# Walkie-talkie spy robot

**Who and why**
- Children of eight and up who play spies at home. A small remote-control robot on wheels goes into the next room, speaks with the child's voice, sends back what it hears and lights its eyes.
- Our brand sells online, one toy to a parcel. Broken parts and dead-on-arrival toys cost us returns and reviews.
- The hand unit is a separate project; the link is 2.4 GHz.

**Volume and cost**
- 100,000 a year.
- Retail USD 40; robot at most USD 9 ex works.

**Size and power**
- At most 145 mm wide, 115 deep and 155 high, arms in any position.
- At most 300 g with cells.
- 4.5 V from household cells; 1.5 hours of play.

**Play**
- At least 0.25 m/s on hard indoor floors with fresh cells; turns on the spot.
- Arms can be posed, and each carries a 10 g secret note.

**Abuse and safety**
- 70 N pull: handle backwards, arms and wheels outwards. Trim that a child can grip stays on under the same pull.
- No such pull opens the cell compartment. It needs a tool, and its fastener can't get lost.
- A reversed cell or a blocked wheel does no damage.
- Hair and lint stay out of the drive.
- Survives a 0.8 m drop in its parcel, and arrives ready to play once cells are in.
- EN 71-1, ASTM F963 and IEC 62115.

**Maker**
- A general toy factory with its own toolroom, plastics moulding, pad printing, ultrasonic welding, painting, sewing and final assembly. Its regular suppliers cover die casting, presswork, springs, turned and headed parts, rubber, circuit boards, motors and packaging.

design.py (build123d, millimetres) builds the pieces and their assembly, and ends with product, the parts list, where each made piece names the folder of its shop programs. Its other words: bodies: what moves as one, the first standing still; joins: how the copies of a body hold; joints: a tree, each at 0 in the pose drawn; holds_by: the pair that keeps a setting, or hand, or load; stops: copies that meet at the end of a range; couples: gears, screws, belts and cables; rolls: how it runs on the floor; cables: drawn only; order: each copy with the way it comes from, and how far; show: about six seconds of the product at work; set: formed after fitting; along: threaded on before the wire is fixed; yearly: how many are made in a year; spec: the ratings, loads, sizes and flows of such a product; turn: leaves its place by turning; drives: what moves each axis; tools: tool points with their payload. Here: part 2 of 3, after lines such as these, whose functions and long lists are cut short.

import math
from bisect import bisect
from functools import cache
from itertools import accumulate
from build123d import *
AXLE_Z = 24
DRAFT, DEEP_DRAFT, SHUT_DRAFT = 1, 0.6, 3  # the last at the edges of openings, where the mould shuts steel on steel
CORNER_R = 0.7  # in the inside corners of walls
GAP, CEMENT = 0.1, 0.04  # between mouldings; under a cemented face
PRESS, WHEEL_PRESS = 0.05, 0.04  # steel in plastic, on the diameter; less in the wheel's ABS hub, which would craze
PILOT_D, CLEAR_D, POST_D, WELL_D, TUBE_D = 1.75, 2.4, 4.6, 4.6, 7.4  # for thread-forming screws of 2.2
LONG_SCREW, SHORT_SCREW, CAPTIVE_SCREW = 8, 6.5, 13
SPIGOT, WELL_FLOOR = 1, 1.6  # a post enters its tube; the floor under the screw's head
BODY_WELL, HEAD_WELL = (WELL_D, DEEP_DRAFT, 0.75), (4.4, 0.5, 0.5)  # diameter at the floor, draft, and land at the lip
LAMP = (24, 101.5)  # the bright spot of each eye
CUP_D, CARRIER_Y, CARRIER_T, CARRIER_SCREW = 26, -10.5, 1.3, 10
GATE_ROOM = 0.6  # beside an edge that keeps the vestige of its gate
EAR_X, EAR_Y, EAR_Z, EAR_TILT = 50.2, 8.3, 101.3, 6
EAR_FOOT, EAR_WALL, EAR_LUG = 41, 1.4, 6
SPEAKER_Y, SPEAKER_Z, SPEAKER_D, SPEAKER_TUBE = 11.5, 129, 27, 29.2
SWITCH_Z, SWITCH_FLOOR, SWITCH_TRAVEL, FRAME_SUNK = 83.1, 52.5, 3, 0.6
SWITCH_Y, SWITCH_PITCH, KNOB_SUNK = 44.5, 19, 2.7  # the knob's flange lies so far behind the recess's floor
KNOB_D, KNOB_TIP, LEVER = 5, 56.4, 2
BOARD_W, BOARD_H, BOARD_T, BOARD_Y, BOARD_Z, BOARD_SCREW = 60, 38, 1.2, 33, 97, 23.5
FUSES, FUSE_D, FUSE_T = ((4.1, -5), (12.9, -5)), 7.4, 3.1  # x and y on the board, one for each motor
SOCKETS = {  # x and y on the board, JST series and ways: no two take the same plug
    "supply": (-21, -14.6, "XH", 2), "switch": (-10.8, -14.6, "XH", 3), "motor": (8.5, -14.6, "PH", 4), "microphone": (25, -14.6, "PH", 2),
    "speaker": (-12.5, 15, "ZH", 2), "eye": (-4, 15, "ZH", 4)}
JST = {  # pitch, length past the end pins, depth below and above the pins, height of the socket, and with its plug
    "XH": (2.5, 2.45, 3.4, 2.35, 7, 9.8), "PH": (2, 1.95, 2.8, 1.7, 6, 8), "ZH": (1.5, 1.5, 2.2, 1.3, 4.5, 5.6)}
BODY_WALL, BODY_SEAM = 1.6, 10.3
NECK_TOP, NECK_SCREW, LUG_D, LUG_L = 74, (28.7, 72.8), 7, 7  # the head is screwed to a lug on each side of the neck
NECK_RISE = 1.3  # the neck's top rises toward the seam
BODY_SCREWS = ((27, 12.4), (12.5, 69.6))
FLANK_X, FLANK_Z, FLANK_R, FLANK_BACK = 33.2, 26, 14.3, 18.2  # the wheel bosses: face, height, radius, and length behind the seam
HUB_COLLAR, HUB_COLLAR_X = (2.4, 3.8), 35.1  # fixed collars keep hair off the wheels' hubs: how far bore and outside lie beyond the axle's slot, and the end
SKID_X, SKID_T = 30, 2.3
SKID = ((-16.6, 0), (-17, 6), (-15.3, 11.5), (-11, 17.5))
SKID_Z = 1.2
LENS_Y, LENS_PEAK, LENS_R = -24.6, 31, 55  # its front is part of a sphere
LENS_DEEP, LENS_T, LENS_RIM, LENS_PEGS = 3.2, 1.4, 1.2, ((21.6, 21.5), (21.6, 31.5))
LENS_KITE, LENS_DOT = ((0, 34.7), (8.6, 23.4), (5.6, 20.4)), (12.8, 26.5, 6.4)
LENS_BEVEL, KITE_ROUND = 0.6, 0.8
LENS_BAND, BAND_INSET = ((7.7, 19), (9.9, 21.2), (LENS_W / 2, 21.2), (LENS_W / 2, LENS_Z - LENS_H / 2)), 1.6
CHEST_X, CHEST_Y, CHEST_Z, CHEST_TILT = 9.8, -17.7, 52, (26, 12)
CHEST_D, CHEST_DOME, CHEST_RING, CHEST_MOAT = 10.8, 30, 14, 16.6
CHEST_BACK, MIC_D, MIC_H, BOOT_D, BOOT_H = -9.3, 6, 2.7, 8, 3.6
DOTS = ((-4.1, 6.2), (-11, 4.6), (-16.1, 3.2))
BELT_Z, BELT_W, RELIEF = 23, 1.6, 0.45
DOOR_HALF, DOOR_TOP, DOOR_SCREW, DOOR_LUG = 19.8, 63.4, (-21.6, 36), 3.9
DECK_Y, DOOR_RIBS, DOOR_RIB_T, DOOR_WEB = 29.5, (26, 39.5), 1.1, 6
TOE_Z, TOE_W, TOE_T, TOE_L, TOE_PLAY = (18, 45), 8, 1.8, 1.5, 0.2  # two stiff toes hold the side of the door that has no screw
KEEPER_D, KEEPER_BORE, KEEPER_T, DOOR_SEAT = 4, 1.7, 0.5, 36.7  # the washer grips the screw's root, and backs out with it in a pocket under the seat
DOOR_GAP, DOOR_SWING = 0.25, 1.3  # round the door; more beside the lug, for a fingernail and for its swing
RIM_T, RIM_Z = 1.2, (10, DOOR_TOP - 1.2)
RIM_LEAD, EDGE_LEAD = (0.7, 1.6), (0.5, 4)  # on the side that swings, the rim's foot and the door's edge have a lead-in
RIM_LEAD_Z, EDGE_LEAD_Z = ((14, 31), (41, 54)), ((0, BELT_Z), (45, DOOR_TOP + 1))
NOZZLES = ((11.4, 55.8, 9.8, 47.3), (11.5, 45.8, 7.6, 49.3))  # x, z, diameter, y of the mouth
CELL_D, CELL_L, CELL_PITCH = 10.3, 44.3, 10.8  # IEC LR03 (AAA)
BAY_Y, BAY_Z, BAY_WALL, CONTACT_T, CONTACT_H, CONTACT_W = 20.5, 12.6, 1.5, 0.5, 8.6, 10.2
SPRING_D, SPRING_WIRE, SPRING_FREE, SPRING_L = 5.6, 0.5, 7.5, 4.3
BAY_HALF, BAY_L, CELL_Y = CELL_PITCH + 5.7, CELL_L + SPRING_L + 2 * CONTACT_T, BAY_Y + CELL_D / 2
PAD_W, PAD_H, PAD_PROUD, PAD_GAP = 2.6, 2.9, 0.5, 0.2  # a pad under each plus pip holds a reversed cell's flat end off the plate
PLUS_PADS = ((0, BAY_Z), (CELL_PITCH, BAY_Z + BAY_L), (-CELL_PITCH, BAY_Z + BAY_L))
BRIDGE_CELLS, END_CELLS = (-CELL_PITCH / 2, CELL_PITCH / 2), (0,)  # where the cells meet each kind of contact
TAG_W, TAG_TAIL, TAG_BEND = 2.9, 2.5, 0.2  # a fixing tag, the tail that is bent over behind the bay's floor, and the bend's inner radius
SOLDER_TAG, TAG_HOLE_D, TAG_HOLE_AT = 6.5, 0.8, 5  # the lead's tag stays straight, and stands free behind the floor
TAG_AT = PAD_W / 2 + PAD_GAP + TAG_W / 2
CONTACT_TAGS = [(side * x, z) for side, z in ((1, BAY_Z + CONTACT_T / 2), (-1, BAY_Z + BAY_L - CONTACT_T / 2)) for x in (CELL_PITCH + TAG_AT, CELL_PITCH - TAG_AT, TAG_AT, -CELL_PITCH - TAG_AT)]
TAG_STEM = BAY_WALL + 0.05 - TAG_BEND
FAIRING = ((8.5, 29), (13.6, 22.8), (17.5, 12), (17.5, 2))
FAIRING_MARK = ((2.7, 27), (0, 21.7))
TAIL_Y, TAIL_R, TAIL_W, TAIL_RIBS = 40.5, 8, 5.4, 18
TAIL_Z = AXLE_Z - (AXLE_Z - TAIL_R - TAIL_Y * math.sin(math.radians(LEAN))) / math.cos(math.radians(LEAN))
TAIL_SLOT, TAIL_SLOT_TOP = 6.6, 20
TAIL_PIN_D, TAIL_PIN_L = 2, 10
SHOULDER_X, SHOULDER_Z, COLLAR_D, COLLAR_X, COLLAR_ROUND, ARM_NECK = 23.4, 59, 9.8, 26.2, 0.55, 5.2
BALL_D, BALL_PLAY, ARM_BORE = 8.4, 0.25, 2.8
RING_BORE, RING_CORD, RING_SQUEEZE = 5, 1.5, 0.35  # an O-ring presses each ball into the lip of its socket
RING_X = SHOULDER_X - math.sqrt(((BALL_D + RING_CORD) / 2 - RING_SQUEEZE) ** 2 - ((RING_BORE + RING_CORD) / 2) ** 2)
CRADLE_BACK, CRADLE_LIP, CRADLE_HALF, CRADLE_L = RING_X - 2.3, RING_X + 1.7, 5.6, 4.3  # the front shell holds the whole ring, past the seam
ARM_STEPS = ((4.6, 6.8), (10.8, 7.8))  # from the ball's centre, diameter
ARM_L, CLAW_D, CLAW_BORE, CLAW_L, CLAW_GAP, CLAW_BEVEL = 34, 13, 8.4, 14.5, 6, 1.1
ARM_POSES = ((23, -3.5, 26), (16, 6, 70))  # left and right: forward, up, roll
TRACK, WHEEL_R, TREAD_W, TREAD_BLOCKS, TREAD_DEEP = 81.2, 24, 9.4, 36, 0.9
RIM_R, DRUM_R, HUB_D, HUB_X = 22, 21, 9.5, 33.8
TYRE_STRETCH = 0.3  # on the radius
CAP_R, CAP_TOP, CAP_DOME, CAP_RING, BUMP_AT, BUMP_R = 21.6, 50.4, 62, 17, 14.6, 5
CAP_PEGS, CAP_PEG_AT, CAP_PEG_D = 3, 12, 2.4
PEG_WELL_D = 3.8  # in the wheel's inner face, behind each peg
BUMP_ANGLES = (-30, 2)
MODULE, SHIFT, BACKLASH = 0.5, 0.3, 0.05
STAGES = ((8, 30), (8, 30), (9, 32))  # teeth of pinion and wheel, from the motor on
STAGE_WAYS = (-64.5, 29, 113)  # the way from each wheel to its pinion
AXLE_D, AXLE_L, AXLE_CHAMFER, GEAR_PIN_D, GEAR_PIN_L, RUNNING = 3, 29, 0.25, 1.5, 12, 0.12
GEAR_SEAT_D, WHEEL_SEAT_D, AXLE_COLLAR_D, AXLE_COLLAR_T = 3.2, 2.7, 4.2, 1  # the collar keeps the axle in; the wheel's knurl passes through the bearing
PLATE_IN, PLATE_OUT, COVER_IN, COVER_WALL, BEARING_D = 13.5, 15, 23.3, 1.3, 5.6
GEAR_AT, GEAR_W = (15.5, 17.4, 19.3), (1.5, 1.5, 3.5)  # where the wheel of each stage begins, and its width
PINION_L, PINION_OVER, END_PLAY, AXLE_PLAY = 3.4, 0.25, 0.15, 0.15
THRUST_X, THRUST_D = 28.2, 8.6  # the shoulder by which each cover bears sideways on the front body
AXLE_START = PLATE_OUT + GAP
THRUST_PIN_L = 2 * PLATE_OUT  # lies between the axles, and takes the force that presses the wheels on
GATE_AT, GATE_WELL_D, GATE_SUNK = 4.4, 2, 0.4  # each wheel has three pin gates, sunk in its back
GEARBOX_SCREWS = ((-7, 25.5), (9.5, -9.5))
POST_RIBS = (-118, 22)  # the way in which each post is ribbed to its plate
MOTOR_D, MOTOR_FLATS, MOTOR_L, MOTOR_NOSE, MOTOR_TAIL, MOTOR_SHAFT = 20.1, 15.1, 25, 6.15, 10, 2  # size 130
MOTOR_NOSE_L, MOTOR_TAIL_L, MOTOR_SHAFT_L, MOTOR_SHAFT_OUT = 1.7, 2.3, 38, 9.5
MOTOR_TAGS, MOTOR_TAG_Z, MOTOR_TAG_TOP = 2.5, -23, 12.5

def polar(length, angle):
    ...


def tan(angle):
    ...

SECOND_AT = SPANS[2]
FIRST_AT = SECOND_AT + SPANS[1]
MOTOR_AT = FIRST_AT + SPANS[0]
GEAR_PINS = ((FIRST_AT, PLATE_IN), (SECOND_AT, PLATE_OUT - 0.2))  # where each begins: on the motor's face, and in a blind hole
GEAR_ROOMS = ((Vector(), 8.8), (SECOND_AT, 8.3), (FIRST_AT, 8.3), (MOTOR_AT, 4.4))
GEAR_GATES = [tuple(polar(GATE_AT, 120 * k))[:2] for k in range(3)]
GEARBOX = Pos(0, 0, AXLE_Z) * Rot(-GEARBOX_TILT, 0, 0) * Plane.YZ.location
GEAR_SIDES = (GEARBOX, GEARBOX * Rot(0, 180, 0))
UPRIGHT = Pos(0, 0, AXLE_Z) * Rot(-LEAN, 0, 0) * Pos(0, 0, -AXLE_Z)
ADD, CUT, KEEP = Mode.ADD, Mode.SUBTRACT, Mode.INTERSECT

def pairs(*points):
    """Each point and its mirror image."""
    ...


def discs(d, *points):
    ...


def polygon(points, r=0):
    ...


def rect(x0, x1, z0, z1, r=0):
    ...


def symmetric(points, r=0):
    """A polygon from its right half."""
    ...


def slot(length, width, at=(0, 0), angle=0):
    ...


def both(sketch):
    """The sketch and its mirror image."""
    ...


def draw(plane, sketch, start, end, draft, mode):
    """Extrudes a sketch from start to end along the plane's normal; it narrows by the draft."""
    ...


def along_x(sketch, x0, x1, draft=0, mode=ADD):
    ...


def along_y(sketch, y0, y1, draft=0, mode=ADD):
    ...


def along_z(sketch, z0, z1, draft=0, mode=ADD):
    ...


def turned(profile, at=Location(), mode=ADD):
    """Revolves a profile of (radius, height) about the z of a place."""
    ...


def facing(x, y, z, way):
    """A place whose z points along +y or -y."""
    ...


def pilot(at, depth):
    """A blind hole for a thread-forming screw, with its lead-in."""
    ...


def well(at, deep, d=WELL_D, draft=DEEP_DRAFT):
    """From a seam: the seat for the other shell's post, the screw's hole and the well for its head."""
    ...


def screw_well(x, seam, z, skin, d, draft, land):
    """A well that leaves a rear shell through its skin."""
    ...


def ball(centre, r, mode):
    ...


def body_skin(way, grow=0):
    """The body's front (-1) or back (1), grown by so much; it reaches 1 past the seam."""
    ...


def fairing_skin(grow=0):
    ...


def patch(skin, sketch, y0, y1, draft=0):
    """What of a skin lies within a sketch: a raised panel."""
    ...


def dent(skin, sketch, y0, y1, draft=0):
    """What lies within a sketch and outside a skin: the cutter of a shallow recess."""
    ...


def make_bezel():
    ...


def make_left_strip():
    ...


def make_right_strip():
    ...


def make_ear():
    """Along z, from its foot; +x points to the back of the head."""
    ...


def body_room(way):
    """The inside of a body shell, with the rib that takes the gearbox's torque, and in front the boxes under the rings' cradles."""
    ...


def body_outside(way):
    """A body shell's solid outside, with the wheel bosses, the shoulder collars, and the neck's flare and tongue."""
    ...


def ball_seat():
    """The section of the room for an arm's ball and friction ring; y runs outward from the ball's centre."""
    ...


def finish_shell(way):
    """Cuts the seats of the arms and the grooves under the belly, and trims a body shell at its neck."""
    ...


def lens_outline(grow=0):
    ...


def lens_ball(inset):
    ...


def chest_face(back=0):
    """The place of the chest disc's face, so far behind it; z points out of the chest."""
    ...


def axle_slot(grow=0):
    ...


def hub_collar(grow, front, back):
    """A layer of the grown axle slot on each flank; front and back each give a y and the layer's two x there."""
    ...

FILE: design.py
def make_front_body():
    chest, (lug_x, lug_z) = (CHEST_X, CHEST_Z), NECK_SCREW
    with BuildSketch() as cradle:  # the ring drops into it, and the ball clicks into the ring
        add(rect(CRADLE_BACK + GAP, CRADLE_LIP - GAP, SHOULDER_Z - CRADLE_HALF + GAP, SHOULDER_Z + CRADLE_HALF - GAP))
        add(Location((SHOULDER_X, SHOULDER_Z), -90) * ball_seat(), mode=CUT)
    with BuildPart() as room:
        add(body_room(-1))
        along_y(discs(POST_D, *pairs(*BODY_SCREWS)), BODY_SEAM + SPIGOT + 1, -20, -DEEP_DRAFT + 0.1, CUT)
        along_y(both(slot(8, 3, Vector(BODY_SCREWS[0]) + polar(2.5, -45), -45)), BODY_SEAM + 2, -20, -DEEP_DRAFT, CUT)
        add(dent(lens_ball(LENS_DEEP + 1.4), lens_outline(1.5), -8, LENS_Y, -DRAFT), mode=CUT)
        along_y(discs(CHEST_RING, chest), CHEST_BACK, -22, -DRAFT, CUT)
        along_y(both(rect(THRUST_X + 0.28, FLANK_X, AXLE_Z - THRUST_D / 2, AXLE_Z + THRUST_D / 2)), THRUST_D / 2, -6, -DEEP_DRAFT, CUT)  # ribs that centre the gearbox
    with BuildPart() as p:
        add(body_outside(-1))
        with BuildPart():  # skids
            along_y(both(rect(SKID_X - SKID_T / 2, SKID_X + SKID_T / 2, SKID_Z, 20)), BODY_SEAM, -20, DEEP_DRAFT - 0.05)
            along_x(polygon([*SKID, (BODY_SEAM + 4, SKID[-1][1]), (BODY_SEAM + 4, 0)], 1.5), -40, 40, mode=KEEP)
        along_y(rect(-lug_x, lug_x, lug_z - LUG_D / 2 + 0.3, NECK_TOP + NECK_RISE + 0.2), BODY_SEAM, BODY_SEAM - LUG_L, DEEP_DRAFT)  # webs of the neck's lugs
        add(hub_collar(HUB_COLLAR[1], (-8, 29.5, HUB_COLLAR_X - 0.2), (BODY_SEAM + 2, 29.5, HUB_COLLAR_X)))
        add(hub_collar(HUB_COLLAR[0], (-8, FLANK_X, 40), (BODY_SEAM + 2, FLANK_X - 0.3, 40)), mode=CUT)  # open to the seam, for the axles
        add(room.part, mode=CUT)
        along_y(rect(-40, 40, 0, 80), BODY_SEAM, BODY_SEAM + 30, mode=CUT)
        along_y(discs(POST_D, *pairs(*BODY_SCREWS)), BODY_SEAM, BODY_SEAM + SPIGOT, 5)
        finish_shell(-1)
        along_y(both(cradle.sketch), BODY_SEAM, BODY_SEAM + CRADLE_L, DRAFT)
        along_y(discs(LUG_D, *pairs(NECK_SCREW)), BODY_SEAM, BODY_SEAM - LUG_L, DEEP_DRAFT)
        for x, z in pairs(NECK_SCREW):
            well(facing(x, BODY_SEAM, z, -1), LUG_L + 1)
        add(dent(lens_ball(LENS_DEEP), lens_outline(GAP), -8, LENS_Y - 1), mode=CUT)
        along_y(discs(1.7, *pairs(*LENS_PEGS)), LENS_Y, -12, mode=CUT)
        with BuildPart(mode=CUT):  # the moat round the chest disc, and the three dots beside it
            along_y(discs(CHEST_MOAT, chest), -8, LENS_Y)
            for x, d in DOTS:
                add(bevelled(discs(d, (x, CHEST_Z)), body_skin(-1), -45))
            add(body_skin(-1, -0.5), mode=CUT)
        with BuildPart() as ring:
            along_y(discs(CHEST_RING, chest), CHEST_BACK - 0.5, -24, DRAFT)
            turned([(0, 0), (12, 0), (12, 12), (0, 12)], chest_face(0.7), CUT)
            fillet(ring.faces().sort_by(Axis.Y)[0].edges(), 0.7)
        along_y(discs(CHEST_D + 2 * GAP, chest), CHEST_BACK + 1, -24, DEEP_DRAFT, CUT)
        for side in (1, -1):
            along_x(axle_slot(), side * 26, side * 36, mode=CUT)
        for x, z in pairs(*BODY_SCREWS):
            pilot(facing(x, BODY_SEAM + SPIGOT, z, -1), 13)
    return p.part


def bevelled(sketch, skin, slope):
    """A sketch laid on the front of a skin, and drawn from under it to over it with sloping walls."""
    middle = sketch.face().center()
    at, normal = min(skin.find_intersection_points(Axis((middle.X, 0, middle.Y), (0, -1, 0))), key=lambda hit: hit[0].Y)
    plane, outline = Plane(at, Vector(0, 0, 1).cross(normal), normal), Pos(-middle) * sketch
    with BuildPart() as p:
        draw(plane, offset(outline, tan(abs(slope)) * math.copysign(1, slope), kind=Kind.INTERSECTION, mode=Mode.PRIVATE), -1, 1, slope, ADD)
    return p.part


def make_belly_lens():
    x, z, d = LENS_DOT
    with BuildPart() as relief:
        for shape in (symmetric(LENS_KITE, KITE_ROUND), discs(d, *pairs((x, z))), symmetric(LENS_BAND) & lens_outline(-BAND_INSET)):
            along_y(shape, -16, LENS_Y - 1)
        add(lens_ball(-RELIEF), mode=KEEP)
        chamfer(relief.faces().filter_by(GeomType.SPHERE).edges(), LENS_BEVEL)
    with BuildPart() as p:
        along_y(lens_outline(), -14, LENS_Y - 1, DRAFT)
        add(lens_ball(0), mode=KEEP)
        fillet(p.faces().filter_by(GeomType.SPHERE).edges(), 1.2)
        add(relief.part)
        add(lens_ball(LENS_DEEP - CEMENT), mode=CUT)
        add(patch(lens_ball(LENS_T), lens_outline(-LENS_RIM), -14, LENS_Y, DRAFT), mode=CUT)
        with BuildPart():  # pegs
            along_y(discs(1.6, *pairs(*LENS_PEGS)), -12, LENS_Y)
            add(lens_ball(LENS_T - 0.2), mode=KEEP)
            add(lens_ball(LENS_DEEP + 1.3), mode=CUT)
    return p.part


def make_lens_backing():
    with BuildPart() as p:
        add(patch(lens_ball(LENS_T + GAP), lens_outline(-LENS_RIM - GATE_ROOM), -14, LENS_Y))
        add(lens_ball(LENS_DEEP - CEMENT), mode=CUT)
        along_y(discs(2, *pairs(*LENS_PEGS)), -12, LENS_Y, mode=CUT)
    return p.part


def make_chest_disc():
    chest, dome = (CHEST_X, CHEST_Z), CHEST_DOME
    centre = (chest_face() * Pos(0, 0, -dome)).position
    with BuildPart() as p:
        along_y(discs(CHEST_D, chest), CHEST_BACK, -24, DEEP_DRAFT)
        ball(centre, dome, KEEP)
        along_y(discs(CHEST_D + 1.6, chest), CHEST_BACK, CHEST_BACK + 1)  # flange
        with BuildPart(mode=CUT):  # sound chamber
            along_y(discs(BOOT_D - 1, chest), CHEST_BACK, -24, DRAFT)
            ball(centre, dome - 1.3, KEEP)
        turned([(0, 0), (BOOT_D / 2 + 0.3, 0), (BOOT_D / 2 - 0.04, 0.6), (BOOT_D / 2 - 0.04, BOOT_H), (0, BOOT_H)], facing(CHEST_X, CHEST_BACK + 1, CHEST_Z, -1), CUT)
        along_y(slot(3.5, 1.8, chest), CHEST_BACK, -24, mode=CUT)
    return p.part


def make_microphone_boot():
    with BuildPart() as p:
        turned([(MIC_D / 2 + 0.3, 0), (BOOT_D / 2, 0), (BOOT_D / 2, BOOT_H - 0.3), (BOOT_D / 2 - 0.3, BOOT_H), (1.8, BOOT_H), (1.8, MIC_H), (0.95 * MIC_D / 2, MIC_H), (0.95 * MIC_D / 2, 0.45)])
    return p.part


def door_outline(grow=0, reach=0):
    x, z = DOOR_SCREW[0] - reach, DOOR_SCREW[1]
    half, lug = DOOR_HALF + grow, DOOR_LUG + grow
    return polygon([(half, -5), (half, DOOR_TOP + grow), (-half, DOOR_TOP + grow), (-half, z + lug), (x - lug / 2, z + lug), (x - lug, z + lug / 2), (x - lug, z - lug / 2), (x - lug / 2, z - lug), (-half, z - lug), (-half, -5)])


def bay_outline(grow=0):
    return rect(-BAY_HALF - grow, BAY_HALF + grow, BAY_Z - grow, BAY_Z + BAY_L + grow, 0.8 + grow)


def slot_for_tag(x, z):
    """It is flush with the bay's end, and clears the tag on the other three sides."""
    inward = math.copysign(1, BAY_Z + BAY_L / 2 - z)
    return rect(x - TAG_W / 2 - GAP, x + TAG_W / 2 + GAP, z - inward * CONTACT_T / 2, z + inward * (CONTACT_T / 2 + 0.15))


def toe_windows(mode=ADD):
    half = TOE_W / 2 + 0.55
    for z in TOE_Z:
        along_y(rect(DOOR_HALF - 0.7, DOOR_HALF + 2.4, z - half, z + half), DECK_Y - BAY_WALL - 1, DECK_Y + TOE_T + TOE_PLAY, SHUT_DRAFT, mode)


def belt_groove():
    return dent(body_skin(1, -RELIEF), rect(-36, 36, BELT_Z - BELT_W / 2, BELT_Z + BELT_W / 2), BODY_SEAM + FLANK_BACK + 3.6, 50)


def make_rear_body():
    with BuildPart() as room:
        add(body_room(1))
        along_y(discs(TUBE_D, *pairs(*BODY_SCREWS)), BODY_SEAM - 2, 40, -DEEP_DRAFT, CUT)
        along_y(door_outline(DOOR_GAP + BAY_WALL, DOOR_SWING), DECK_Y - BAY_WALL, 50, -DRAFT, CUT)
        for x, z in pairs(BODY_SCREWS[1]):  # webs from the upper tubes to the door's recess
            along_y(rect(x - 1.6, x + 1.6, DOOR_TOP + 1, z), DECK_Y - BAY_WALL, 40, -DEEP_DRAFT, CUT)
        along_y(bay_outline(BAY_WALL), BAY_Y - BAY_WALL, DECK_Y, -DEEP_DRAFT, CUT)
        along_y(discs(POST_D, DOOR_SCREW), DECK_Y - LONG_SCREW, DECK_Y, -DRAFT, CUT)
    with BuildPart() as p:
        add(body_outside(1))
        add(room.part, mode=CUT)
        along_y(rect(-40, 40, 0, 80), BODY_SEAM, BODY_SEAM - 30, mode=CUT)
        finish_shell(1)
        add(belt_groove(), mode=CUT)
        along_y(door_outline(DOOR_GAP, DOOR_SWING), DECK_Y, 50, -DEEP_DRAFT, CUT)
        with BuildPart(mode=CUT) as bay:  # three AAA cells
            along_y(rect(-BAY_HALF, BAY_HALF, BAY_Z, BAY_Z + BAY_L), BAY_Y, DECK_Y + 1, -DEEP_DRAFT + 0.1)
            fillet(bay.edges().filter_by(Axis.Z).group_by(Axis.Y)[0], CORNER_R)
        for x, z in CONTACT_TAGS:
            along_y(slot_for_tag(x, z), BAY_Y, BAY_Y - BAY_WALL, mode=CUT)
        for x, z in PLUS_PADS:
            along_y(rect(x - PAD_W / 2, x + PAD_W / 2, z - CONTACT_T - PAD_PROUD, z + CONTACT_T + PAD_PROUD), BAY_Y, BAY_Y + PAD_H)
        toe_windows(CUT)
        with BuildPart():  # tongues that shut the gearbox's bearings in, and close the hubs' collars
            along_y(both(rect(FLANK_X - 2.3, FLANK_X + 1, AXLE_Z - 5, AXLE_Z + 5)), BODY_SEAM, 1.2, DRAFT)
            along_x(axle_slot(-GAP), -40, 40, mode=KEEP)
            along_x(discs(BEARING_D + GAP, (0, AXLE_Z)), -40, 40, mode=CUT)
            add(hub_collar(HUB_COLLAR[0] - GAP, (3.5, FLANK_X, HUB_COLLAR_X - 0.15), (BODY_SEAM, FLANK_X - 0.12, HUB_COLLAR_X)))
            for side in (1, -1):
                along_x(discs(BEARING_D + GAP + 2 * HUB_COLLAR[0], (0, AXLE_Z)), side * (FLANK_X - 0.05), side * 40, mode=CUT)
        for x, z in pairs(*BODY_SCREWS):
            screw_well(x, BODY_SEAM, z, body_skin(1), *BODY_WELL)
        pilot(facing(DOOR_SCREW[0], DECK_Y, DOOR_SCREW[1], -1), LONG_SCREW - 1)
    return p.part


def tail_slot():
    return rect(-TAIL_SLOT / 2, TAIL_SLOT / 2, -5, TAIL_SLOT_TOP, 1.2)


def pin_notch(grow=0):
    return rect(-TAIL_PIN_L / 2 - GAP - grow, TAIL_PIN_L / 2 + GAP + grow, TAIL_Z - TAIL_PIN_D / 2 - 0.03 - grow, TAIL_Z + TAIL_PIN_D / 2 + 0.03 + grow)

def make_back_door():
    x, z = DOOR_SCREW
    rim = DOOR_HALF - DOOR_SWING
    rims = (RIM_T / 2 - rim, DOOR_HALF - RIM_T / 2)
    with BuildSketch() as outline:  # the lug is rounded
        add(door_outline())
        fillet(outline.vertices().filter_by(lambda v: v.X < x), 2.8)
    with BuildPart() as room:
        add(body_skin(1, -BODY_WALL))
        for level in DOOR_RIBS:  # ribs that keep the cells down and tie the rims together
            along_y(slot(rims[1] - rims[0], DOOR_RIB_T, (sum(rims) / 2, level)), CELL_Y + CELL_D / 2 + 0.45, 50, -DEEP_DRAFT, CUT)
        for middle in rims:  # rims that stand on the deck and stiffen both edges
            along_y(slot(RIM_Z[1] - RIM_Z[0], RIM_T, (middle, sum(RIM_Z) / 2), 90), DECK_Y - 6, 50, -DEEP_DRAFT, CUT)
        between_ribs, *_, inside = room.faces().filter_by(GeomType.BSPLINE).sort_by(SortBy.AREA)
        fillet([edge for wire in (*inside.inner_wires(), between_ribs.outer_wire()) for edge in wire.edges()], CORNER_R)
        along_y(discs(TUBE_D - 0.3, DOOR_SCREW), DECK_Y, 50, -DEEP_DRAFT, CUT)
        along_y(rect(x, rims[0], z - DOOR_WEB / 2, z + DOOR_WEB / 2), DECK_Y, 50, -DEEP_DRAFT, CUT)  # the screw's boss is joined to the rim
        along_y(rect(x - 6, x, z - DOOR_LUG - 0.2, z + DOOR_LUG + 0.2), DECK_Y, 50, -DEEP_DRAFT, CUT)
    with BuildPart() as p:
        add(body_skin(1))
        add(belt_groove(), mode=CUT)
        with BuildSketch(mode=Mode.PRIVATE) as badge:
            add(symmetric([(4.2, 57), (4.2, 53), (1.9, 53), (1.2, 54.4)]))
            add(symmetric([(0.8, 53.7), (1.5, 52.3), (4.2, 52.3), (4.6, 48.5), (3, 46.5)]))
        add(patch(body_skin(1, 0.7), badge.sketch, 30, 48))
        for nx, nz, d, mouth in NOZZLES:
            for side in (1, -1):
                r = d / 2
                turned([(0, -0.4), (r - 3, -0.5), (r - 2.5, -0.8), (r - 2.2, 0), (r - 1.5, 0), (r - 0.7, -1.9), (r, -2), (r + 0.65, -16), (0, -16)], facing(side * nx, mouth, nz, 1))
        add(room.part, mode=CUT)
        along_y(outline.sketch, DECK_Y, 52, DEEP_DRAFT, KEEP)
        for nx, nz, d, mouth in NOZZLES:
            with BuildPart(mode=CUT) as hollows:
                along_y(discs(d - 3.2, *pairs((nx, nz))), mouth - 2.4, DECK_Y, -2)
                fillet(hollows.edges().group_by(Axis.Y)[-1], CORNER_R)
        for level in TOE_Z:  # with the screw undone, the door is lifted at its lug and swings off its toes
            along_y(rect(DOOR_HALF - RIM_T / 2, DOOR_HALF + TOE_L, level - TOE_W / 2, level + TOE_W / 2), DECK_Y, DECK_Y + TOE_T, DRAFT)
        for edge, (inward, up), stretches in ((-rim, RIM_LEAD, RIM_LEAD_Z), (-DOOR_HALF, EDGE_LEAD, EDGE_LEAD_Z)):
            for low, high in stretches:
                along_z(polygon([(edge + 2 * inward, DECK_Y - up), (edge - inward / 4, DECK_Y + 1.25 * up), (edge - inward / 4, DECK_Y - up)]), low, high, mode=CUT)
        along_y(discs(WELL_D, DOOR_SCREW), DOOR_SEAT, 50, -DRAFT, CUT)
        along_y(discs(CLEAR_D, DOOR_SCREW), DECK_Y, DOOR_SEAT, mode=CUT)
        along_y(discs(KEEPER_D + 0.3, DOOR_SCREW), DOOR_SEAT - WELL_FLOOR, DECK_Y, -DEEP_DRAFT, CUT)  # for the washer that keeps the screw captive
        add(dent(body_skin(1, -0.8), pin_notch(), TAIL_Y - TAIL_PIN_D / 2 - 0.03, DECK_Y, -SHUT_DRAFT))  # prongs behind the tail pin
        along_y(tail_slot(), DECK_Y - 1, 52, mode=CUT)
    return p.part


def make_tail_fairing():
    outline = symmetric(FAIRING, 3)
    with BuildPart() as room:
        add(patch(fairing_skin(-1.4), offset(outline, -1.5, mode=Mode.PRIVATE), DECK_Y, 52, DRAFT))
        along_y(rect(-TAIL_SLOT / 2 - 1.2, TAIL_SLOT / 2 + 1.2, -5, TAIL_SLOT_TOP + 1.2), DECK_Y, 52, -DEEP_DRAFT, CUT)
        along_y(pin_notch(1.5), DECK_Y, 52, -DEEP_DRAFT, CUT)
    with BuildPart() as p:
        add(patch(fairing_skin(), outline, DECK_Y + 0.5, 52, DRAFT))
        add(room.part, mode=CUT)
        add(body_skin(1, CEMENT), mode=CUT)
        add(dent(fairing_skin(-RELIEF), symmetric(FAIRING_MARK, 0.4), 44, 52), mode=CUT)
        along_y(tail_slot(), DECK_Y, 52, -DEEP_DRAFT, CUT)
        along_y(pin_notch(), TAIL_Y + TAIL_PIN_D / 2 + 0.03, DECK_Y, -SHUT_DRAFT, CUT)
    return p.part


def make_tail_wheel():
    half, bore = TAIL_W / 2, TAIL_PIN_D / 2 + GAP
    with BuildPart() as p:
        side = [(bore, half - 0.1), (bore + 0.3, half + 0.3), (bore + 1.2, half + 0.3), (bore + 1.3, 0.6), (TAIL_R - 1.8, 0.6), (TAIL_R - 1.7, half), (TAIL_R - 0.4, half), (TAIL_R, half - 0.9)]
        turned([*side, *[(r, -z) for r, z in side[::-1]]])
        for k in range(4):
            along_z(Rot(0, 0, 90 * k) * rect(bore + 0.8, TAIL_R - 1.2, -0.45, 0.45), -half + 0.4, half - 0.4)
        along_z(Sketch([Rot(0, 0, 360 * (k + 0.5) / TAIL_RIBS) * polygon([(TAIL_R - 0.5, -0.35), (TAIL_R + 0.2, -0.65), (TAIL_R + 0.2, 0.65), (TAIL_R - 0.5, 0.35)]).face() for k in range(TAIL_RIBS)]), -half, half, mode=CUT)
    return p.part


def make_arm():
    """Along x, from the centre of its ball; the claw's bore lies along z."""
    (first, thin), (second, thick) = ARM_STEPS
    with BuildSketch() as claw:
        add(discs(CLAW_D, (ARM_L, 0)))
        add(discs(CLAW_BORE, (ARM_L, 0)), mode=CUT)
        add(polygon([(ARM_L + x, side * (CLAW_GAP / 2 + flare)) for side, order in ((1, 1), (-1, -1)) for x, flare in ((0, 0), (4.2, 0), (7, 1.5))[::order]]), mode=CUT)
    end, r, neck = CLAW_L / 2, CLAW_D / 2, ARM_NECK / 2
    with BuildPart() as p:
        extrude(claw.sketch, amount=end, both=True, taper=DEEP_DRAFT)
        for side in (1, -1):  # its ends are bevelled all round, and more at the jaws' tips
            turned([(r - CLAW_BEVEL - 1, side * (end + 1)), (r + 1, side * (end - CLAW_BEVEL - 1)), (r + 1, side * (end + 1))], Pos(ARM_L, 0), CUT)
            along_y(polygon([(ARM_L + 1.5, side * (end + 0.6)), (ARM_L + r, side * (end - 2.6)), (ARM_L + r, side * (end + 0.6))]), -r, r, mode=CUT)
        Sphere(BALL_D / 2, rotation=(0, 90, 0))
        turned([(0, 0), (neck, 0), (neck, first - 0.4), (neck + 0.4, first), (thin / 2 - 0.3, first), (thin / 2, first + 0.3), (thin / 2, second - 0.4), (thick / 2, second),
                (thick / 2, ARM_L - CLAW_BORE / 2 - 0.15), (0, ARM_L - CLAW_BORE / 2 - 0.15)], Rot(0, 90, 0))
        along_x(discs(ARM_BORE), -BALL_D / 2, ARM_L - CLAW_BORE / 2 - 3.4, 0.55, CUT)  # cored from the ball
    return p.part


def contact_outline(cells, tags):
    """Corners as x, y, radius; y runs up from the bay's floor. There is a notch for a pad under each cell,
    and at each end a tag goes down through the floor: tags gives the length and the corner radius of both."""
    (left_l, left_r), (right_l, right_r) = tags
    notch, top, foot = PAD_W / 2 + PAD_GAP, PAD_H + PAD_GAP, 0.25
    left, right = min(cells) - CONTACT_W / 2, max(cells) + CONTACT_W / 2
    notches = [(x + side * notch, y, 0.5) for x in cells for side, y in ((-1, foot), (-1, top), (1, top), (1, foot))][1:-1]
    first, last = notches[0][0], notches[-1][0]
    return [(left, foot, 0.4), (first - TAG_W, foot, 0.25), (first - TAG_W, -left_l, left_r), (first, -left_l, left_r), *notches,
            (last, -right_l, right_r), (last + TAG_W, -right_l, right_r), (last + TAG_W, foot, 0.25), (right, foot, 0.4), (right, CONTACT_H, 1), (left, CONTACT_H, 1)]


def rounded(corners):
    with BuildSketch() as s:
        Polygon(*[(x, y) for x, y, _ in corners], align=None)
        for x, y, r in corners:
            if r:
                fillet(s.vertices().sort_by_distance((x, y, 0))[0], r)
    return s.sketch


def bent_tail(x):
    """The end of a fixing tag, bent over behind the bay's floor."""
    knee, back = CONTACT_T + TAG_BEND, -TAG_STEM - TAG_BEND
    left, right = x - TAG_W / 2, x + TAG_W / 2
    revolve(Plane.XZ.offset(TAG_STEM) * rect(left, right, 0, CONTACT_T), Axis((0, -TAG_STEM, knee), (-1, 0, 0)), 90)
    along_y(rounded([(left, knee, 0), (right, knee, 0), (right, knee + TAG_TAIL, 0.6), (left, knee + TAG_TAIL, 0.6)]), back, back - CONTACT_T)


def make_bridge_contact():
    with BuildPart() as p:
        along_z(rounded(contact_outline(BRIDGE_CELLS, [(TAG_STEM, 0)] * 2)), 0, CONTACT_T)
        for side in (1, -1):
            bent_tail(side * (CELL_PITCH / 2 + TAG_AT))
    return p.part


def make_end_contact():
    with BuildPart() as p:
        along_z(rounded(contact_outline(END_CELLS, [(TAG_STEM, 0), (SOLDER_TAG, 0.6)])), 0, CONTACT_T)
        bent_tail(-TAG_AT)
        along_z(discs(TAG_HOLE_D, (TAG_AT, -TAG_HOLE_AT)), 0, CONTACT_T, mode=CUT)  # for the lead
    return p.part


def make_cell_spring():
    with BuildPart() as p:
        Cylinder(SPRING_D / 2, SPRING_L, align=(Align.CENTER, Align.CENTER, Align.MIN))
        Hole(SPRING_D / 2 - SPRING_WIRE)
    return p.part


# Wheels: along z, from the middle of the tread

def drum_keys(grow=0):
    return Sketch([Rot(0, 0, 60 * k + 30) * rect(DRUM_R - 0.5, DRUM_R + 0.7 + grow, -1 - grow, 1 + grow).face() for k in range(6)])


def cap_pegs(d):
    return discs(d, *[polar(CAP_PEG_AT, 60 + 360 * k / CAP_PEGS) for k in range(CAP_PEGS)])


def make_wheel():
    half, hub, bore = TREAD_W / 2, HUB_X - TRACK / 2, (WHEEL_SEAT_D - WHEEL_PRESS) / 2
    web, end = -half + 1.3, AXLE_START + AXLE_L - TRACK / 2
    with BuildSketch() as profile:
        add(polygon([(AXLE_D / 2 + 0.3, hub), (HUB_D / 2 - 0.3, hub), (HUB_D / 2, hub + 0.3), (HUB_D / 2, web - 1.4), (DRUM_R - 2, web - 1.4), (DRUM_R - 1, -half - 1.1), (RIM_R - 0.4, -half - 1.1), (RIM_R, -half - 0.7), (RIM_R, -half),
                     (DRUM_R, -half), (DRUM_R - 0.09, half - 0.5), (DRUM_R - 0.5, half), (DRUM_R - 1.4, half), (DRUM_R - 1.55, web), (3.2, web), (3.05, end + 1.2), (0, end + 1.2), (0, end), (bore, end), (bore, hub + 1.8)]))
        fillet(profile.vertices().filter_by_position(Axis.Y, web - 0.01, web + 0.01), CORNER_R)
    with BuildPart() as p:
        turned(profile.sketch)
        along_z(drum_keys(), -half, half - 1, DEEP_DRAFT)
        for k in range(2 * CAP_PEGS):
            along_z(Rot(0, 0, 180 * k / CAP_PEGS) * rect(2.5, DRUM_R - 1, -0.55, 0.55), web, 0, DRAFT)
        along_z(cap_pegs(PEG_WELL_D + 2.2), web, 0.8, DRAFT)
        along_z(cap_pegs(CAP_PEG_D + 2.3), 0.8, half - 1, DRAFT)
        along_z(cap_pegs(CAP_PEG_D + 2 * CEMENT), half - 1, 1, mode=CUT)
        along_z(cap_pegs(PEG_WELL_D), web - 1.4, -0.3, DRAFT, CUT)
    return p.part


def make_tyre():
    half, base = TREAD_W / 2 - 0.02, WHEEL_R - TREAD_DEEP
    with BuildPart() as p:
        turned([(DRUM_R - TYRE_STRETCH, -half), (base - 0.3, -half), (WHEEL_R, -half + 1.3), (WHEEL_R, half - 2.2), (base - 0.7, half), (DRUM_R - TYRE_STRETCH - 0.09, half)])
        along_z(Sketch([Rot(0, 0, 360 * k / TREAD_BLOCKS) * polygon([(base + 0.05, -0.5), (WHEEL_R + 0.1, -0.8), (WHEEL_R + 0.1, 0.8), (base + 0.05, 0.5)]).face() for k in range(TREAD_BLOCKS)]), -half, half, mode=CUT)
        along_z(drum_keys(0.05), -half, half - 0.9, DEEP_DRAFT, CUT)
    return p.part


def make_wheel_cap():
    half, top, dome = TREAD_W / 2, CAP_TOP - TRACK / 2, CAP_DOME
    centre = Vector(0, 0, top - dome)
    with BuildSketch() as crescent:
        Circle(CAP_RING)
        add(discs(2 * BUMP_R + 2.8, (BUMP_AT, 0)), mode=CUT)
    with BuildSketch() as groove:
        offset(crescent.sketch, 0.35)
        add(offset(crescent.sketch, -0.35, mode=Mode.PRIVATE), mode=CUT)
    bump = Plane(centre + Vector(BUMP_AT, 0, math.sqrt(dome ** 2 - BUMP_AT ** 2)), (0, 1, 0), (BUMP_AT, 0, math.sqrt(dome ** 2 - BUMP_AT ** 2))).location
    with BuildPart() as p:
        along_z(discs(2 * CAP_R), half, top + 1, 2)
        ball(centre, dome, KEEP)
        fillet(p.faces().filter_by(GeomType.SPHERE).edges().filter_by(GeomType.CIRCLE).sort_by(SortBy.LENGTH)[-1], 0.6)
        with BuildPart(mode=CUT):
            along_z(groove.sketch, half, top + 1)
            along_z(discs(2 * BUMP_R + 0.6, (BUMP_AT, 0)), half, top + 1)
            ball(centre, dome - RELIEF, CUT)
        with BuildPart():
            ball((bump * Pos(0, 0, -5.4)).position, 7, ADD)
            turned([(0, -0.9), (7, -0.9), (7, 3), (0, 3)], bump, KEEP)
        with BuildPart(mode=CUT):
            along_z(discs(2 * CAP_R - 7), half, top, DRAFT)
            ball(centre, dome - 1.6, KEEP)
            along_z(cap_pegs(CAP_PEG_D), half, top, -DRAFT, CUT)
        for peg in cap_pegs(CAP_PEG_D).faces():
            turned([(0, 1.2), (CAP_PEG_D / 2 - 0.4, 1.2), (CAP_PEG_D / 2, 1.8), (CAP_PEG_D / 2, half), (0, half)], Pos(peg.center()))
    return p.part


# Gearbox: its teeth and plain bearings run in grease

def gear(teeth):
    """Involute teeth at 20 degrees, one of them along x; pinions are shifted out, and wheels as far in."""
    shift, addendum, dedendum = (SHIFT, 0.9, 1.1) if teeth < 17 else (-SHIFT, 0.9, 1.2)
    pitch = MODULE * teeth / 2
    base, tip, root = pitch * math.cos(math.radians(20)), pitch + MODULE * (shift + addendum), pitch + MODULE * (shift - dedendum)
    involute = lambda r: math.sqrt(max(r * r / base ** 2 - 1, 0)) - math.acos(min(base / r, 1))
    half = lambda r: math.degrees((MODULE * (math.pi / 2 + 2 * shift * tan(20)) - BACKLASH) / (2 * pitch) + involute(pitch) - involute(r))
    flank = (base, (base + tip) / 2, tip)
    edges = []
    for k in range(teeth):
        at = lambda r, side, step=0: polar(r, 360 * (k + step) / teeth + side * half(r))
        edges += [Edge.make_line(at(root, -1), at(base, -1)), Edge.make_three_point_arc(*[at(r, -1) for r in flank]), Edge.make_line(at(tip, -1), at(tip, 1)),
                  Edge.make_three_point_arc(*[at(r, 1) for r in flank[::-1]]), Edge.make_line(at(base, 1), at(root, 1)), Edge.make_line(at(root, 1), at(root, -1, 1))]
    return Sketch([Face(Wire(edges))])


def bore(d, z0, z1, lead=0.2):
    """A hole along z with a lead-in at each end."""
    turned([(0, z0), (d / 2 + lead, z0), (d / 2, z0 + lead * 1.5), (d / 2, z1 - lead * 1.5), (d / 2 + lead, z1), (0, z1)], mode=CUT)


def gate_wells():
    """Each gate breaks off below the wheel's back."""
    along_z(discs(GATE_WELL_D, *GEAR_GATES), 0, GATE_SUNK, 15, CUT)


def make_motor_pinion():
    with BuildPart() as p:
        along_z(gear(STAGES[0][0]), 0, PINION_L)
        bore(MOTOR_SHAFT - PRESS, 0, PINION_L, 0.12)
    return p.part


def pinion_end(stage):
    """Where a compound gear ends, a little past the wheel that it drives."""
    return GEAR_AT[stage + 1] + GEAR_W[stage + 1] + PINION_OVER


def compound_gear(stage):
    top = pinion_end(stage) - GEAR_AT[stage]
    with BuildPart() as p:
        along_z(gear(STAGES[stage][1]), 0, GEAR_W[stage])
        along_z(gear(STAGES[stage + 1][0]), GEAR_W[stage], top)
        bore(GEAR_PIN_D + RUNNING, 0, top, 0.15)
        gate_wells()
    return p.part


def make_first_gear():
    return compound_gear(0)


def make_second_gear():
    return compound_gear(1)


def make_output_gear():
    top = COVER_IN - GEAR_AT[2] - END_PLAY
    with BuildPart() as p:
        along_z(gear(STAGES[2][1]), 0, GEAR_W[2])
        along_z(discs(12), GEAR_W[2], GEAR_W[0], 3, CUT)  # cored to a web
        along_z(discs(GEAR_SEAT_D + 3), 0, top)
        bore(GEAR_SEAT_D - PRESS, 0, top)
        gate_wells()
    return p.part


def axle_profile():
    """From the inner end: journal, collar, the output gear's seat, journal, the wheel's seat."""
    r, gear_r, wheel_r, collar_r, c = AXLE_D / 2, GEAR_SEAT_D / 2, WHEEL_SEAT_D / 2, AXLE_COLLAR_D / 2, AXLE_CHAMFER
    face, gear_end, hub = (z - AXLE_START for z in (GEAR_AT[2], COVER_IN - 0.6, HUB_X))
    return [(0, 0), (r - c, 0), (r, c), (r, face - AXLE_COLLAR_T), (collar_r - 0.2, face - AXLE_COLLAR_T), (collar_r, face - AXLE_COLLAR_T + 0.2), (collar_r, face), (gear_r + 0.1, face), (gear_r, face + 0.15),
            (gear_r, gear_end), (r, gear_end + 0.3), (r, hub + 0.3), (wheel_r, hub + 0.7), (wheel_r, AXLE_L - c), (wheel_r - c, AXLE_L), (0, AXLE_L)]


def make_axle():  # its two rolled knurls, whose crests stand 0.1 proud, are drawn plain
    with BuildPart() as p:
        turned(axle_profile())
    return p.part


def gear_room(grow=0):
    """The room in which one side's gears turn."""
    with BuildSketch() as s:
        for at, r in GEAR_ROOMS:
            add(discs(2 * (r + grow), at))
        fillet([v for v in s.vertices() if sum(abs((Vector(v) - at).length - r - grow) < 1e-4 for at, r in GEAR_ROOMS) > 1], 4 - grow)
    return s.sketch


def gearbox_ears(points):
    with BuildSketch() as s:
        for x, y in points:
            way = math.degrees(math.atan2(7 - y, -x))
            add(slot(14, 6, Vector(x, y) + polar(4, way), way))
    return s.sketch


def make_gear_plate():
    posts, other_motor = [(-x, y) for x, y in GEARBOX_SCREWS], (-MOTOR_AT.X, MOTOR_AT.Y)
    boss, journal = GEAR_AT[1] - END_PLAY, (AXLE_D + AXLE_PLAY) / 2
    floor, mouth = AXLE_START - END_PLAY, boss - 0.35  # the axle's bearing ends well under the second gear's teeth
    with BuildSketch() as outline:
        add(gear_room(COVER_WALL))
        add(gearbox_ears([*GEARBOX_SCREWS, *posts]))
        add(discs(MOTOR_TAIL + 3.6, *pairs((MOTOR_AT.X, MOTOR_AT.Y))))
    with BuildPart() as p:
        along_z(outline.sketch, PLATE_IN, PLATE_OUT)
        along_z(discs(MOTOR_TAIL + 2.6, other_motor), PLATE_IN, PLATE_IN - 1.8, DRAFT)  # seat of the other motor's tail
        along_z(discs(MOTOR_TAIL + GAP, other_motor), MOTOR_L + MOTOR_TAIL_L + GAP - PLATE_IN, PLATE_IN - 1.8, -3, CUT)
        along_z(discs(MOTOR_SHAFT + 1, other_motor), PLATE_IN, PLATE_OUT, mode=CUT)  # for the end of its shaft
        along_z(rect(-MOTOR_AT.X + MOTOR_FLATS / 2 + 0.05, MOTOR_AT.X - MOTOR_FLATS / 2 - 0.05, MOTOR_AT.Y - 4, MOTOR_AT.Y + 7), PLATE_IN, PLATE_IN - 6, DEEP_DRAFT)  # between the motors' flats
        along_z(discs(POST_D + 0.3, *posts), PLATE_IN, -PLATE_IN - 0.5, DEEP_DRAFT)
        for (x, y), way in zip(posts, POST_RIBS):
            along_z(slot(10, 1.3, Vector(x, y) + polar(5, way), way), PLATE_IN, PLATE_IN - 4.5, DRAFT)
        along_z(discs(POST_D - 0.15, *GEARBOX_SCREWS), PLATE_IN, PLATE_IN + 0.5, mode=CUT)
        along_z(discs(CLEAR_D, *GEARBOX_SCREWS), PLATE_IN, PLATE_OUT, mode=CUT)
        along_z(discs(2.5, *posts), PLATE_OUT, -PLATE_IN + 7.5, DEEP_DRAFT, CUT)
        for x, y in posts:
            pilot(Pos(x, y, -PLATE_IN - 0.5), 6.4)
        along_z(discs(3.8, FIRST_AT), PLATE_OUT, GEAR_AT[0] - END_PLAY)
        with BuildPart():
            along_z(discs(4.4, SECOND_AT), PLATE_OUT, boss, DRAFT)
            along_z(discs(16.1, FIRST_AT), PLATE_OUT, GEAR_AT[1], mode=CUT)
        along_z(discs(BEARING_D), PLATE_OUT, mouth, DRAFT)
        turned([(0, floor), (journal, floor), (journal, mouth - 0.2), (journal + 0.2, mouth), (0, mouth)], mode=CUT)
        bore(GEAR_PIN_D + RUNNING, PLATE_IN, floor, 0.1)  # for the thrust pin
        for at, start in GEAR_PINS:
            along_z(discs(GEAR_PIN_D - PRESS / 2, at), start, COVER_IN, mode=CUT)
        along_z(discs(MOTOR_NOSE + GAP, MOTOR_AT), PLATE_IN, PLATE_OUT, mode=CUT)
    return p.part


def make_gear_cover():
    top = COVER_IN + COVER_WALL
    with BuildPart() as p:
        along_z(gear_room(COVER_WALL), PLATE_OUT, top, DRAFT)
        chamfer(p.edges().group_by(Axis.Z)[-1], 0.8)
        along_z(gearbox_ears(GEARBOX_SCREWS), PLATE_OUT, PLATE_OUT + COVER_WALL)
        with BuildPart(mode=CUT) as room:
            along_z(gear_room(), PLATE_OUT, COVER_IN, DRAFT)
            fillet(room.edges().group_by(Axis.Z)[-1], CORNER_R)
        along_z(discs(3.6, FIRST_AT), COVER_IN, pinion_end(0) + END_PLAY, DRAFT)
        along_z(discs(3.8, SECOND_AT), COVER_IN, pinion_end(1) + END_PLAY)
        for at, start in GEAR_PINS:  # blind holes shut the pins in
            along_z(discs(3.8, at), top, start + GEAR_PIN_L + 1.2, 3)
            along_z(discs(GEAR_PIN_D + 0.02, at), start + GEAR_PIN_L + 0.25, PLATE_OUT, -DEEP_DRAFT, CUT)
        turned([(0, top), (THRUST_D / 2, top), (THRUST_D / 2 - 0.06, THRUST_X - 0.3), (THRUST_D / 2 - 0.35, THRUST_X), (BEARING_D / 2, THRUST_X),
                (BEARING_D / 2 - 0.08, HUB_X - 0.7), (BEARING_D / 2 - 0.35, HUB_X - 0.4), (0, HUB_X - 0.4)])
        bore(AXLE_D + AXLE_PLAY, COVER_IN, HUB_X - 0.4, 0.3)
        along_z(discs(GEAR_SEAT_D + 0.4), COVER_IN, HUB_X - 3.4, DRAFT, CUT)  # relieved as far as the bearing's land
        along_z(discs(CLEAR_D, *GEARBOX_SCREWS), PLATE_OUT, top, mode=CUT)
    return p.part


# Bought parts

def make_screw(length, d=2.2):
    with BuildPart() as p:
        turned([(0, -length), (0.2, -length), (d / 2, 0.8 * d - length), (d / 2, 0), (2.1, 0), (2.1, 1.06), (1.4, 1.83), (0, 1.83)])
        for angle in (0, 90):
            along_z(Rot(0, 0, angle) * rect(-1.1, 1.1, -0.25, 0.25), 1.83, 0.9, mode=CUT)
    return p.part


def make_keeper():
    with BuildPart() as p:
        along_z(discs(KEEPER_D), 0, KEEPER_T)
        along_z(discs(KEEPER_BORE), 0, KEEPER_T, mode=CUT)
    return p.part


def make_friction_ring():
    with BuildPart() as p:
        Torus((RING_BORE + RING_CORD) / 2, RING_CORD / 2)
    return p.part


def make_pin(d, length):
    with BuildPart() as p:
        Cylinder(d / 2, length, align=(Align.CENTER, Align.CENTER, Align.MIN))
        chamfer(p.edges().filter_by(GeomType.CIRCLE), d / 10)
    return p.part


def make_motor():
    with BuildPart() as p:
        along_z(discs(MOTOR_D), 0, -MOTOR_L)
        along_z(rect(-MOTOR_FLATS / 2, MOTOR_FLATS / 2, -MOTOR_D, MOTOR_D), 0, -MOTOR_L, mode=KEEP)
        chamfer(p.edges().group_by(Axis.Z)[-1], 0.5)
        along_z(discs(MOTOR_NOSE), 0, MOTOR_NOSE_L)
        along_z(discs(MOTOR_TAIL), -MOTOR_L, -MOTOR_L - MOTOR_TAIL_L)
        along_z(both(rect(MOTOR_TAGS - 0.9, MOTOR_TAGS + 0.9, 8, MOTOR_TAG_TOP)), MOTOR_TAG_Z - 0.15, MOTOR_TAG_Z + 0.15)
        along_z(discs(MOTOR_SHAFT + 0.04), MOTOR_NOSE_L, -MOTOR_L - MOTOR_TAIL_L, mode=CUT)
        along_z(discs(13.4), -3, -MOTOR_L + 5, mode=CUT)
    return p.part


def make_motor_rotor():
    with BuildPart() as p:
        along_z(discs(MOTOR_SHAFT), MOTOR_SHAFT_OUT, MOTOR_SHAFT_OUT - MOTOR_SHAFT_L)
        chamfer(p.edges().group_by(Axis.Z)[-1], 0.2)
        along_z(discs(12.8), -3.1, -MOTOR_L + 5.1)
    return p.part


def make_capacitor():
    """A ceramic disc on two legs, drawn where it lies on the motor's can."""
    with BuildPart() as p:
        along_y(discs(5.5, (0, MOTOR_TAG_Z + 6)), MOTOR_D / 2 + 0.1, MOTOR_D / 2 + 2)
        along_z(both(rect(MOTOR_TAGS - 0.7, MOTOR_TAGS - 0.2, MOTOR_D / 2 + 0.6, MOTOR_D / 2 + 1.1)), MOTOR_TAG_Z + 0.15, MOTOR_TAG_Z + 6)
    return p.part


def make_motor_fuse():
    """A coated disc that lies flat on the board, with its legs bent down."""
    with BuildPart() as p:
        along_z(discs(FUSE_D), 0, FUSE_T)
        along_z(both(rect(2.3, 2.8, -FUSE_D / 2 - 1.5, -2)), 1.3, 1.8)
        along_z(both(rect(2.3, 2.8, -FUSE_D / 2 - 1.5, -FUSE_D / 2 - 1)), 0, 1.8)
    return p.part


def make_cell():
    with BuildPart() as p:
        turned([(0, 0), (4.75, 0), (CELL_D / 2, 0.5), (CELL_D / 2, 42.6), (4.75, 43.1), (1.85, 43.1), (1.85, CELL_L), (0, CELL_L)])
    return p.part


def make_led():
    with BuildPart() as p:
        turned([(0, 0), (1.9, 0), (1.9, 1), (1.5, 1), (1.5, 3.66), (0, 3.66)])
        ball((0, 0, 3.66), 1.5, ADD)
        along_z(both(rect(1, 1.5, -0.25, 0.25)), 0, -4)
    return p.part


def make_speaker():
    with BuildPart() as p:
        r = SPEAKER_D / 2
        turned([(0, -1.2), (4, -1.4), (r - 1.5, -0.3), (r - 1.5, 0), (r, 0), (r, -2.2), (8, -3.4), (7.5, -5.4), (0, -5.4)])
        along_z(both(rect(1.5, 3.5, 9, 11.5)), -2, -4)
    return p.part


def make_microphone():
    with BuildPart() as p:
        along_z(discs(MIC_D), 0, MIC_H)
        along_z(discs(0.6, *pairs((1, 0))), 0, -2)
    return p.part


def make_switch():
    """Its flange's front is z = 0."""
    with BuildPart() as p:
        along_z(rect(-SWITCH_PITCH / 2 - 2.3, SWITCH_PITCH / 2 + 2.3, -3.5, 3.5, 1.5), 0, -0.5)
        along_z(rect(-6.5, 6.5, -3.5, 3.5), -0.5, -6)
        for x in (-4, 0, 4):
            along_z(rect(x - 0.25, x + 0.25, -0.9, 0.9), -6, -8.5)
        along_z(discs(CLEAR_D, *pairs((SWITCH_PITCH / 2, 0))), 0, -0.5, mode=CUT)
        along_z(rect(-3 - SWITCH_TRAVEL / 2, 3 + SWITCH_TRAVEL / 2, -2.05, 2.05), -0.5, -3.1, mode=CUT)
        along_z(rect(-LEVER / 2 - SWITCH_TRAVEL / 2 - GAP, LEVER / 2 + SWITCH_TRAVEL / 2 + GAP, -LEVER / 2 - GAP, LEVER / 2 + GAP), 0, -0.5, mode=CUT)
    return p.part


def make_switch_slider():
    with BuildPart() as p:
        along_z(rect(-3, 3, -2, 2), -0.55, -3.05)
        along_z(rect(-LEVER / 2, LEVER / 2, -LEVER / 2, LEVER / 2), -0.55, SWITCH_FLOOR - SWITCH_Y)
    return p.part


def socket_outline(use, inset=0):
    *_, series, ways = SOCKETS[use]
    pitch, past, below, above = JST[series][:4]
    half = (ways - 1) * pitch / 2 + past - inset
    return rect(-half, half, inset - below, above - inset)


def make_socket(use):
    """A JST header, on the board's top."""
    height = JST[SOCKETS[use][2]][4]
    with BuildPart() as p:
        along_z(socket_outline(use), 0, height)
        along_z(socket_outline(use, 0.55), 1.5, height, mode=CUT)
        along_z(rect(-0.55, 0.55, 0, 3), 2, height, mode=CUT)
    return p.part


def make_plug(use):
    """Its housing, with its key."""
    above, height, top = JST[SOCKETS[use][2]][3:]
    with BuildPart() as p:
        along_z(socket_outline(use, 0.53), 1.5, height + GAP)
        along_z(rect(-0.5, 0.5, 0, above), 2.1, height + GAP)
        along_z(socket_outline(use), height + GAP, top)
    return p.part


# Places, upright

def meshed(angle, stage):
    """The angle at which a stage's pinion meshes with its wheel at the given angle."""
    (pinion, wheel), toward = STAGES[stage], STAGE_WAYS[stage]
    return toward + 180 + 180 / pinion - (angle - toward) * wheel / pinion


SECOND_TURN = meshed(0, 2)
FIRST_TURN = meshed(SECOND_TURN, 1)
PINION_TURN = meshed(FIRST_TURN, 0)
WHEELS = [Pos(side * TRACK / 2, 0, AXLE_Z) * Plane.YZ.location * Rot(0, 90 - 90 * side, angle) for side, angle in zip((1, -1), BUMP_ANGLES)]
ARMS = [Pos(side * SHOULDER_X, BODY_SEAM, SHOULDER_Z) * Rot(0, 0, 90 - side * (90 + forward)) * Rot(0, -up, 0) * Rot(90 + roll, 0, 0) for side, (forward, up, roll) in zip((1, -1), ARM_POSES)]

EARS = [Plane((side * EAR_FOOT, EAR_Y, EAR_Z), (0, 1, 0), (side, 0, 0)).location for side in (1, -1)]
MOTORS = [side * Pos(MOTOR_AT) * Pos(0, 0, PLATE_IN) for side in GEAR_SIDES]
TAIL = Pos(0, TAIL_Y, TAIL_Z) * Plane.YZ.location
BOARD = facing(0, BOARD_Y, BOARD_Z, -1)
PLUGS = {use: BOARD * Pos(x, y, BOARD_T) for use, (x, y, *_) in SOCKETS.items()}
SWITCH = facing(0, SWITCH_Y, SWITCH_Z, 1)
SLIDER = SWITCH * Pos(-SWITCH_TRAVEL / 2, 0, 0)  # on
SPEAKER = Pos(0, SPEAKER_Y, SPEAKER_Z)
MICROPHONE = facing(CHEST_X, CHEST_BACK + 1, CHEST_Z, -1)
LEDS = [facing(x, CARRIER_Y + CARRIER_T + 1, z, -1) for x, z in pairs(LAMP)]
BAY_ENDS = [Pos(0, 0, BAY_Z), Pos(0, 0, BAY_Z + BAY_L) * Rot(0, 180, 0)]
SPRINGS = [BAY_ENDS[k % 2] * Pos((1 - k) * CELL_PITCH, CELL_Y, CONTACT_T) for k in range(3)]
END_CONTACTS = [end * Pos(CELL_PITCH, BAY_Y, 0) for end in BAY_ENDS]

if __name__ == "__main__":
    long_screw, short_screw, friction_ring = make_screw(LONG_SCREW), make_screw(SHORT_SCREW), make_friction_ring()
    ear, arm, wheel, tyre, cap, axle = make_ear(), make_arm(), make_wheel(), make_tyre(), make_wheel_cap(), make_axle()
    plate, cover, motor, rotor, capacitor = make_gear_plate(), make_gear_cover(), make_motor(), make_motor_rotor(), make_capacitor()
    pinion, first, second, output, gear_pin = make_motor_pinion(), make_first_gear(), make_second_gear(), make_output_gear(), make_pin(GEAR_PIN_D, GEAR_PIN_L)
    led, fuse, cell, spring, bridge, end_contact = make_led(), make_motor_fuse(), make_cell(), make_cell_spring(), make_bridge_contact(), make_end_contact()
    assembly = Compound(children=[
        UPRIGHT * make_front_body(),  # Front body-1
        UPRIGHT * make_rear_body(),  # Rear body-1
        UPRIGHT * make_back_door(),  # Back door-1
        UPRIGHT * make_tail_fairing(),  # Tail fairing-1
        UPRIGHT * TAIL * make_tail_wheel(),  # Tail wheel-1
        UPRIGHT * TAIL * Pos(0, 0, -TAIL_PIN_L / 2) * make_pin(TAIL_PIN_D, TAIL_PIN_L),  # Tail pin-1
        UPRIGHT * make_belly_lens(),  # Belly lens-1
        UPRIGHT * make_lens_backing(),  # Lens backing-1
        UPRIGHT * make_chest_disc(),  # Chest disc-1
        UPRIGHT * MICROPHONE * make_microphone_boot(),  # Microphone boot-1
        UPRIGHT * MICROPHONE * make_microphone(),  # Microphone-1
        *[UPRIGHT * place * arm for place in ARMS],  # Arm
        *[UPRIGHT * Pos(side * RING_X, BODY_SEAM, SHOULDER_Z) * Plane.YZ.location * friction_ring for side in (1, -1)],  # Friction ring
        *[UPRIGHT * end * Pos(-CELL_PITCH / 2, BAY_Y, 0) * bridge for end in BAY_ENDS],  # Bridge contact
        *[UPRIGHT * place * end_contact for place in END_CONTACTS],  # End contact
        *[UPRIGHT * place * spring for place in SPRINGS],  # Cell spring
        *[UPRIGHT * place * Pos(0, 0, SPRING_L) * cell for place in SPRINGS],  # Cell
        *[UPRIGHT * side * plate for side in GEAR_SIDES],  # Gear plate
        *[UPRIGHT * side * cover for side in GEAR_SIDES],  # Gear cover
        *[UPRIGHT * place * motor for place in MOTORS],  # Motor
        *[UPRIGHT * place * rotor for place in MOTORS],  # Motor rotor
        *[UPRIGHT * place * capacitor for place in MOTORS],  # Motor capacitor
        *[UPRIGHT * side * Pos(MOTOR_AT) * Location((0, 0, GEAR_AT[0] - 0.2), PINION_TURN) * pinion for side in GEAR_SIDES],  # Motor pinion
        *[UPRIGHT * side * Pos(FIRST_AT) * Location((0, 0, GEAR_AT[0]), FIRST_TURN) * first for side in GEAR_SIDES],  # First gear
        *[UPRIGHT * side * Pos(SECOND_AT) * Location((0, 0, GEAR_AT[1]), SECOND_TURN) * second for side in GEAR_SIDES],  # Second gear
        *[UPRIGHT * side * Pos(0, 0, GEAR_AT[2]) * output for side in GEAR_SIDES],  # Output gear
        *[UPRIGHT * side * Pos(at) * Pos(0, 0, start) * gear_pin for side in GEAR_SIDES for at, start in GEAR_PINS],  # Gear pin
        *[UPRIGHT * side * Pos(0, 0, AXLE_START) * axle for side in GEAR_SIDES],  # Axle
        UPRIGHT * GEARBOX * Pos(0, 0, -THRUST_PIN_L / 2) * make_pin(GEAR_PIN_D, THRUST_PIN_L),  # Thrust pin-1
        *[UPRIGHT * place * wheel for place in WHEELS],  # Wheel
        *[UPRIGHT * place * tyre for place in WHEELS],  # Tyre
        *[UPRIGHT * place * cap for place in WHEELS],  # Wheel cap
        UPRIGHT * make_bezel(),  # Bezel-1
        UPRIGHT * make_left_strip(),  # Left strip-1
        UPRIGHT * make_right_strip(),  # Right strip-1
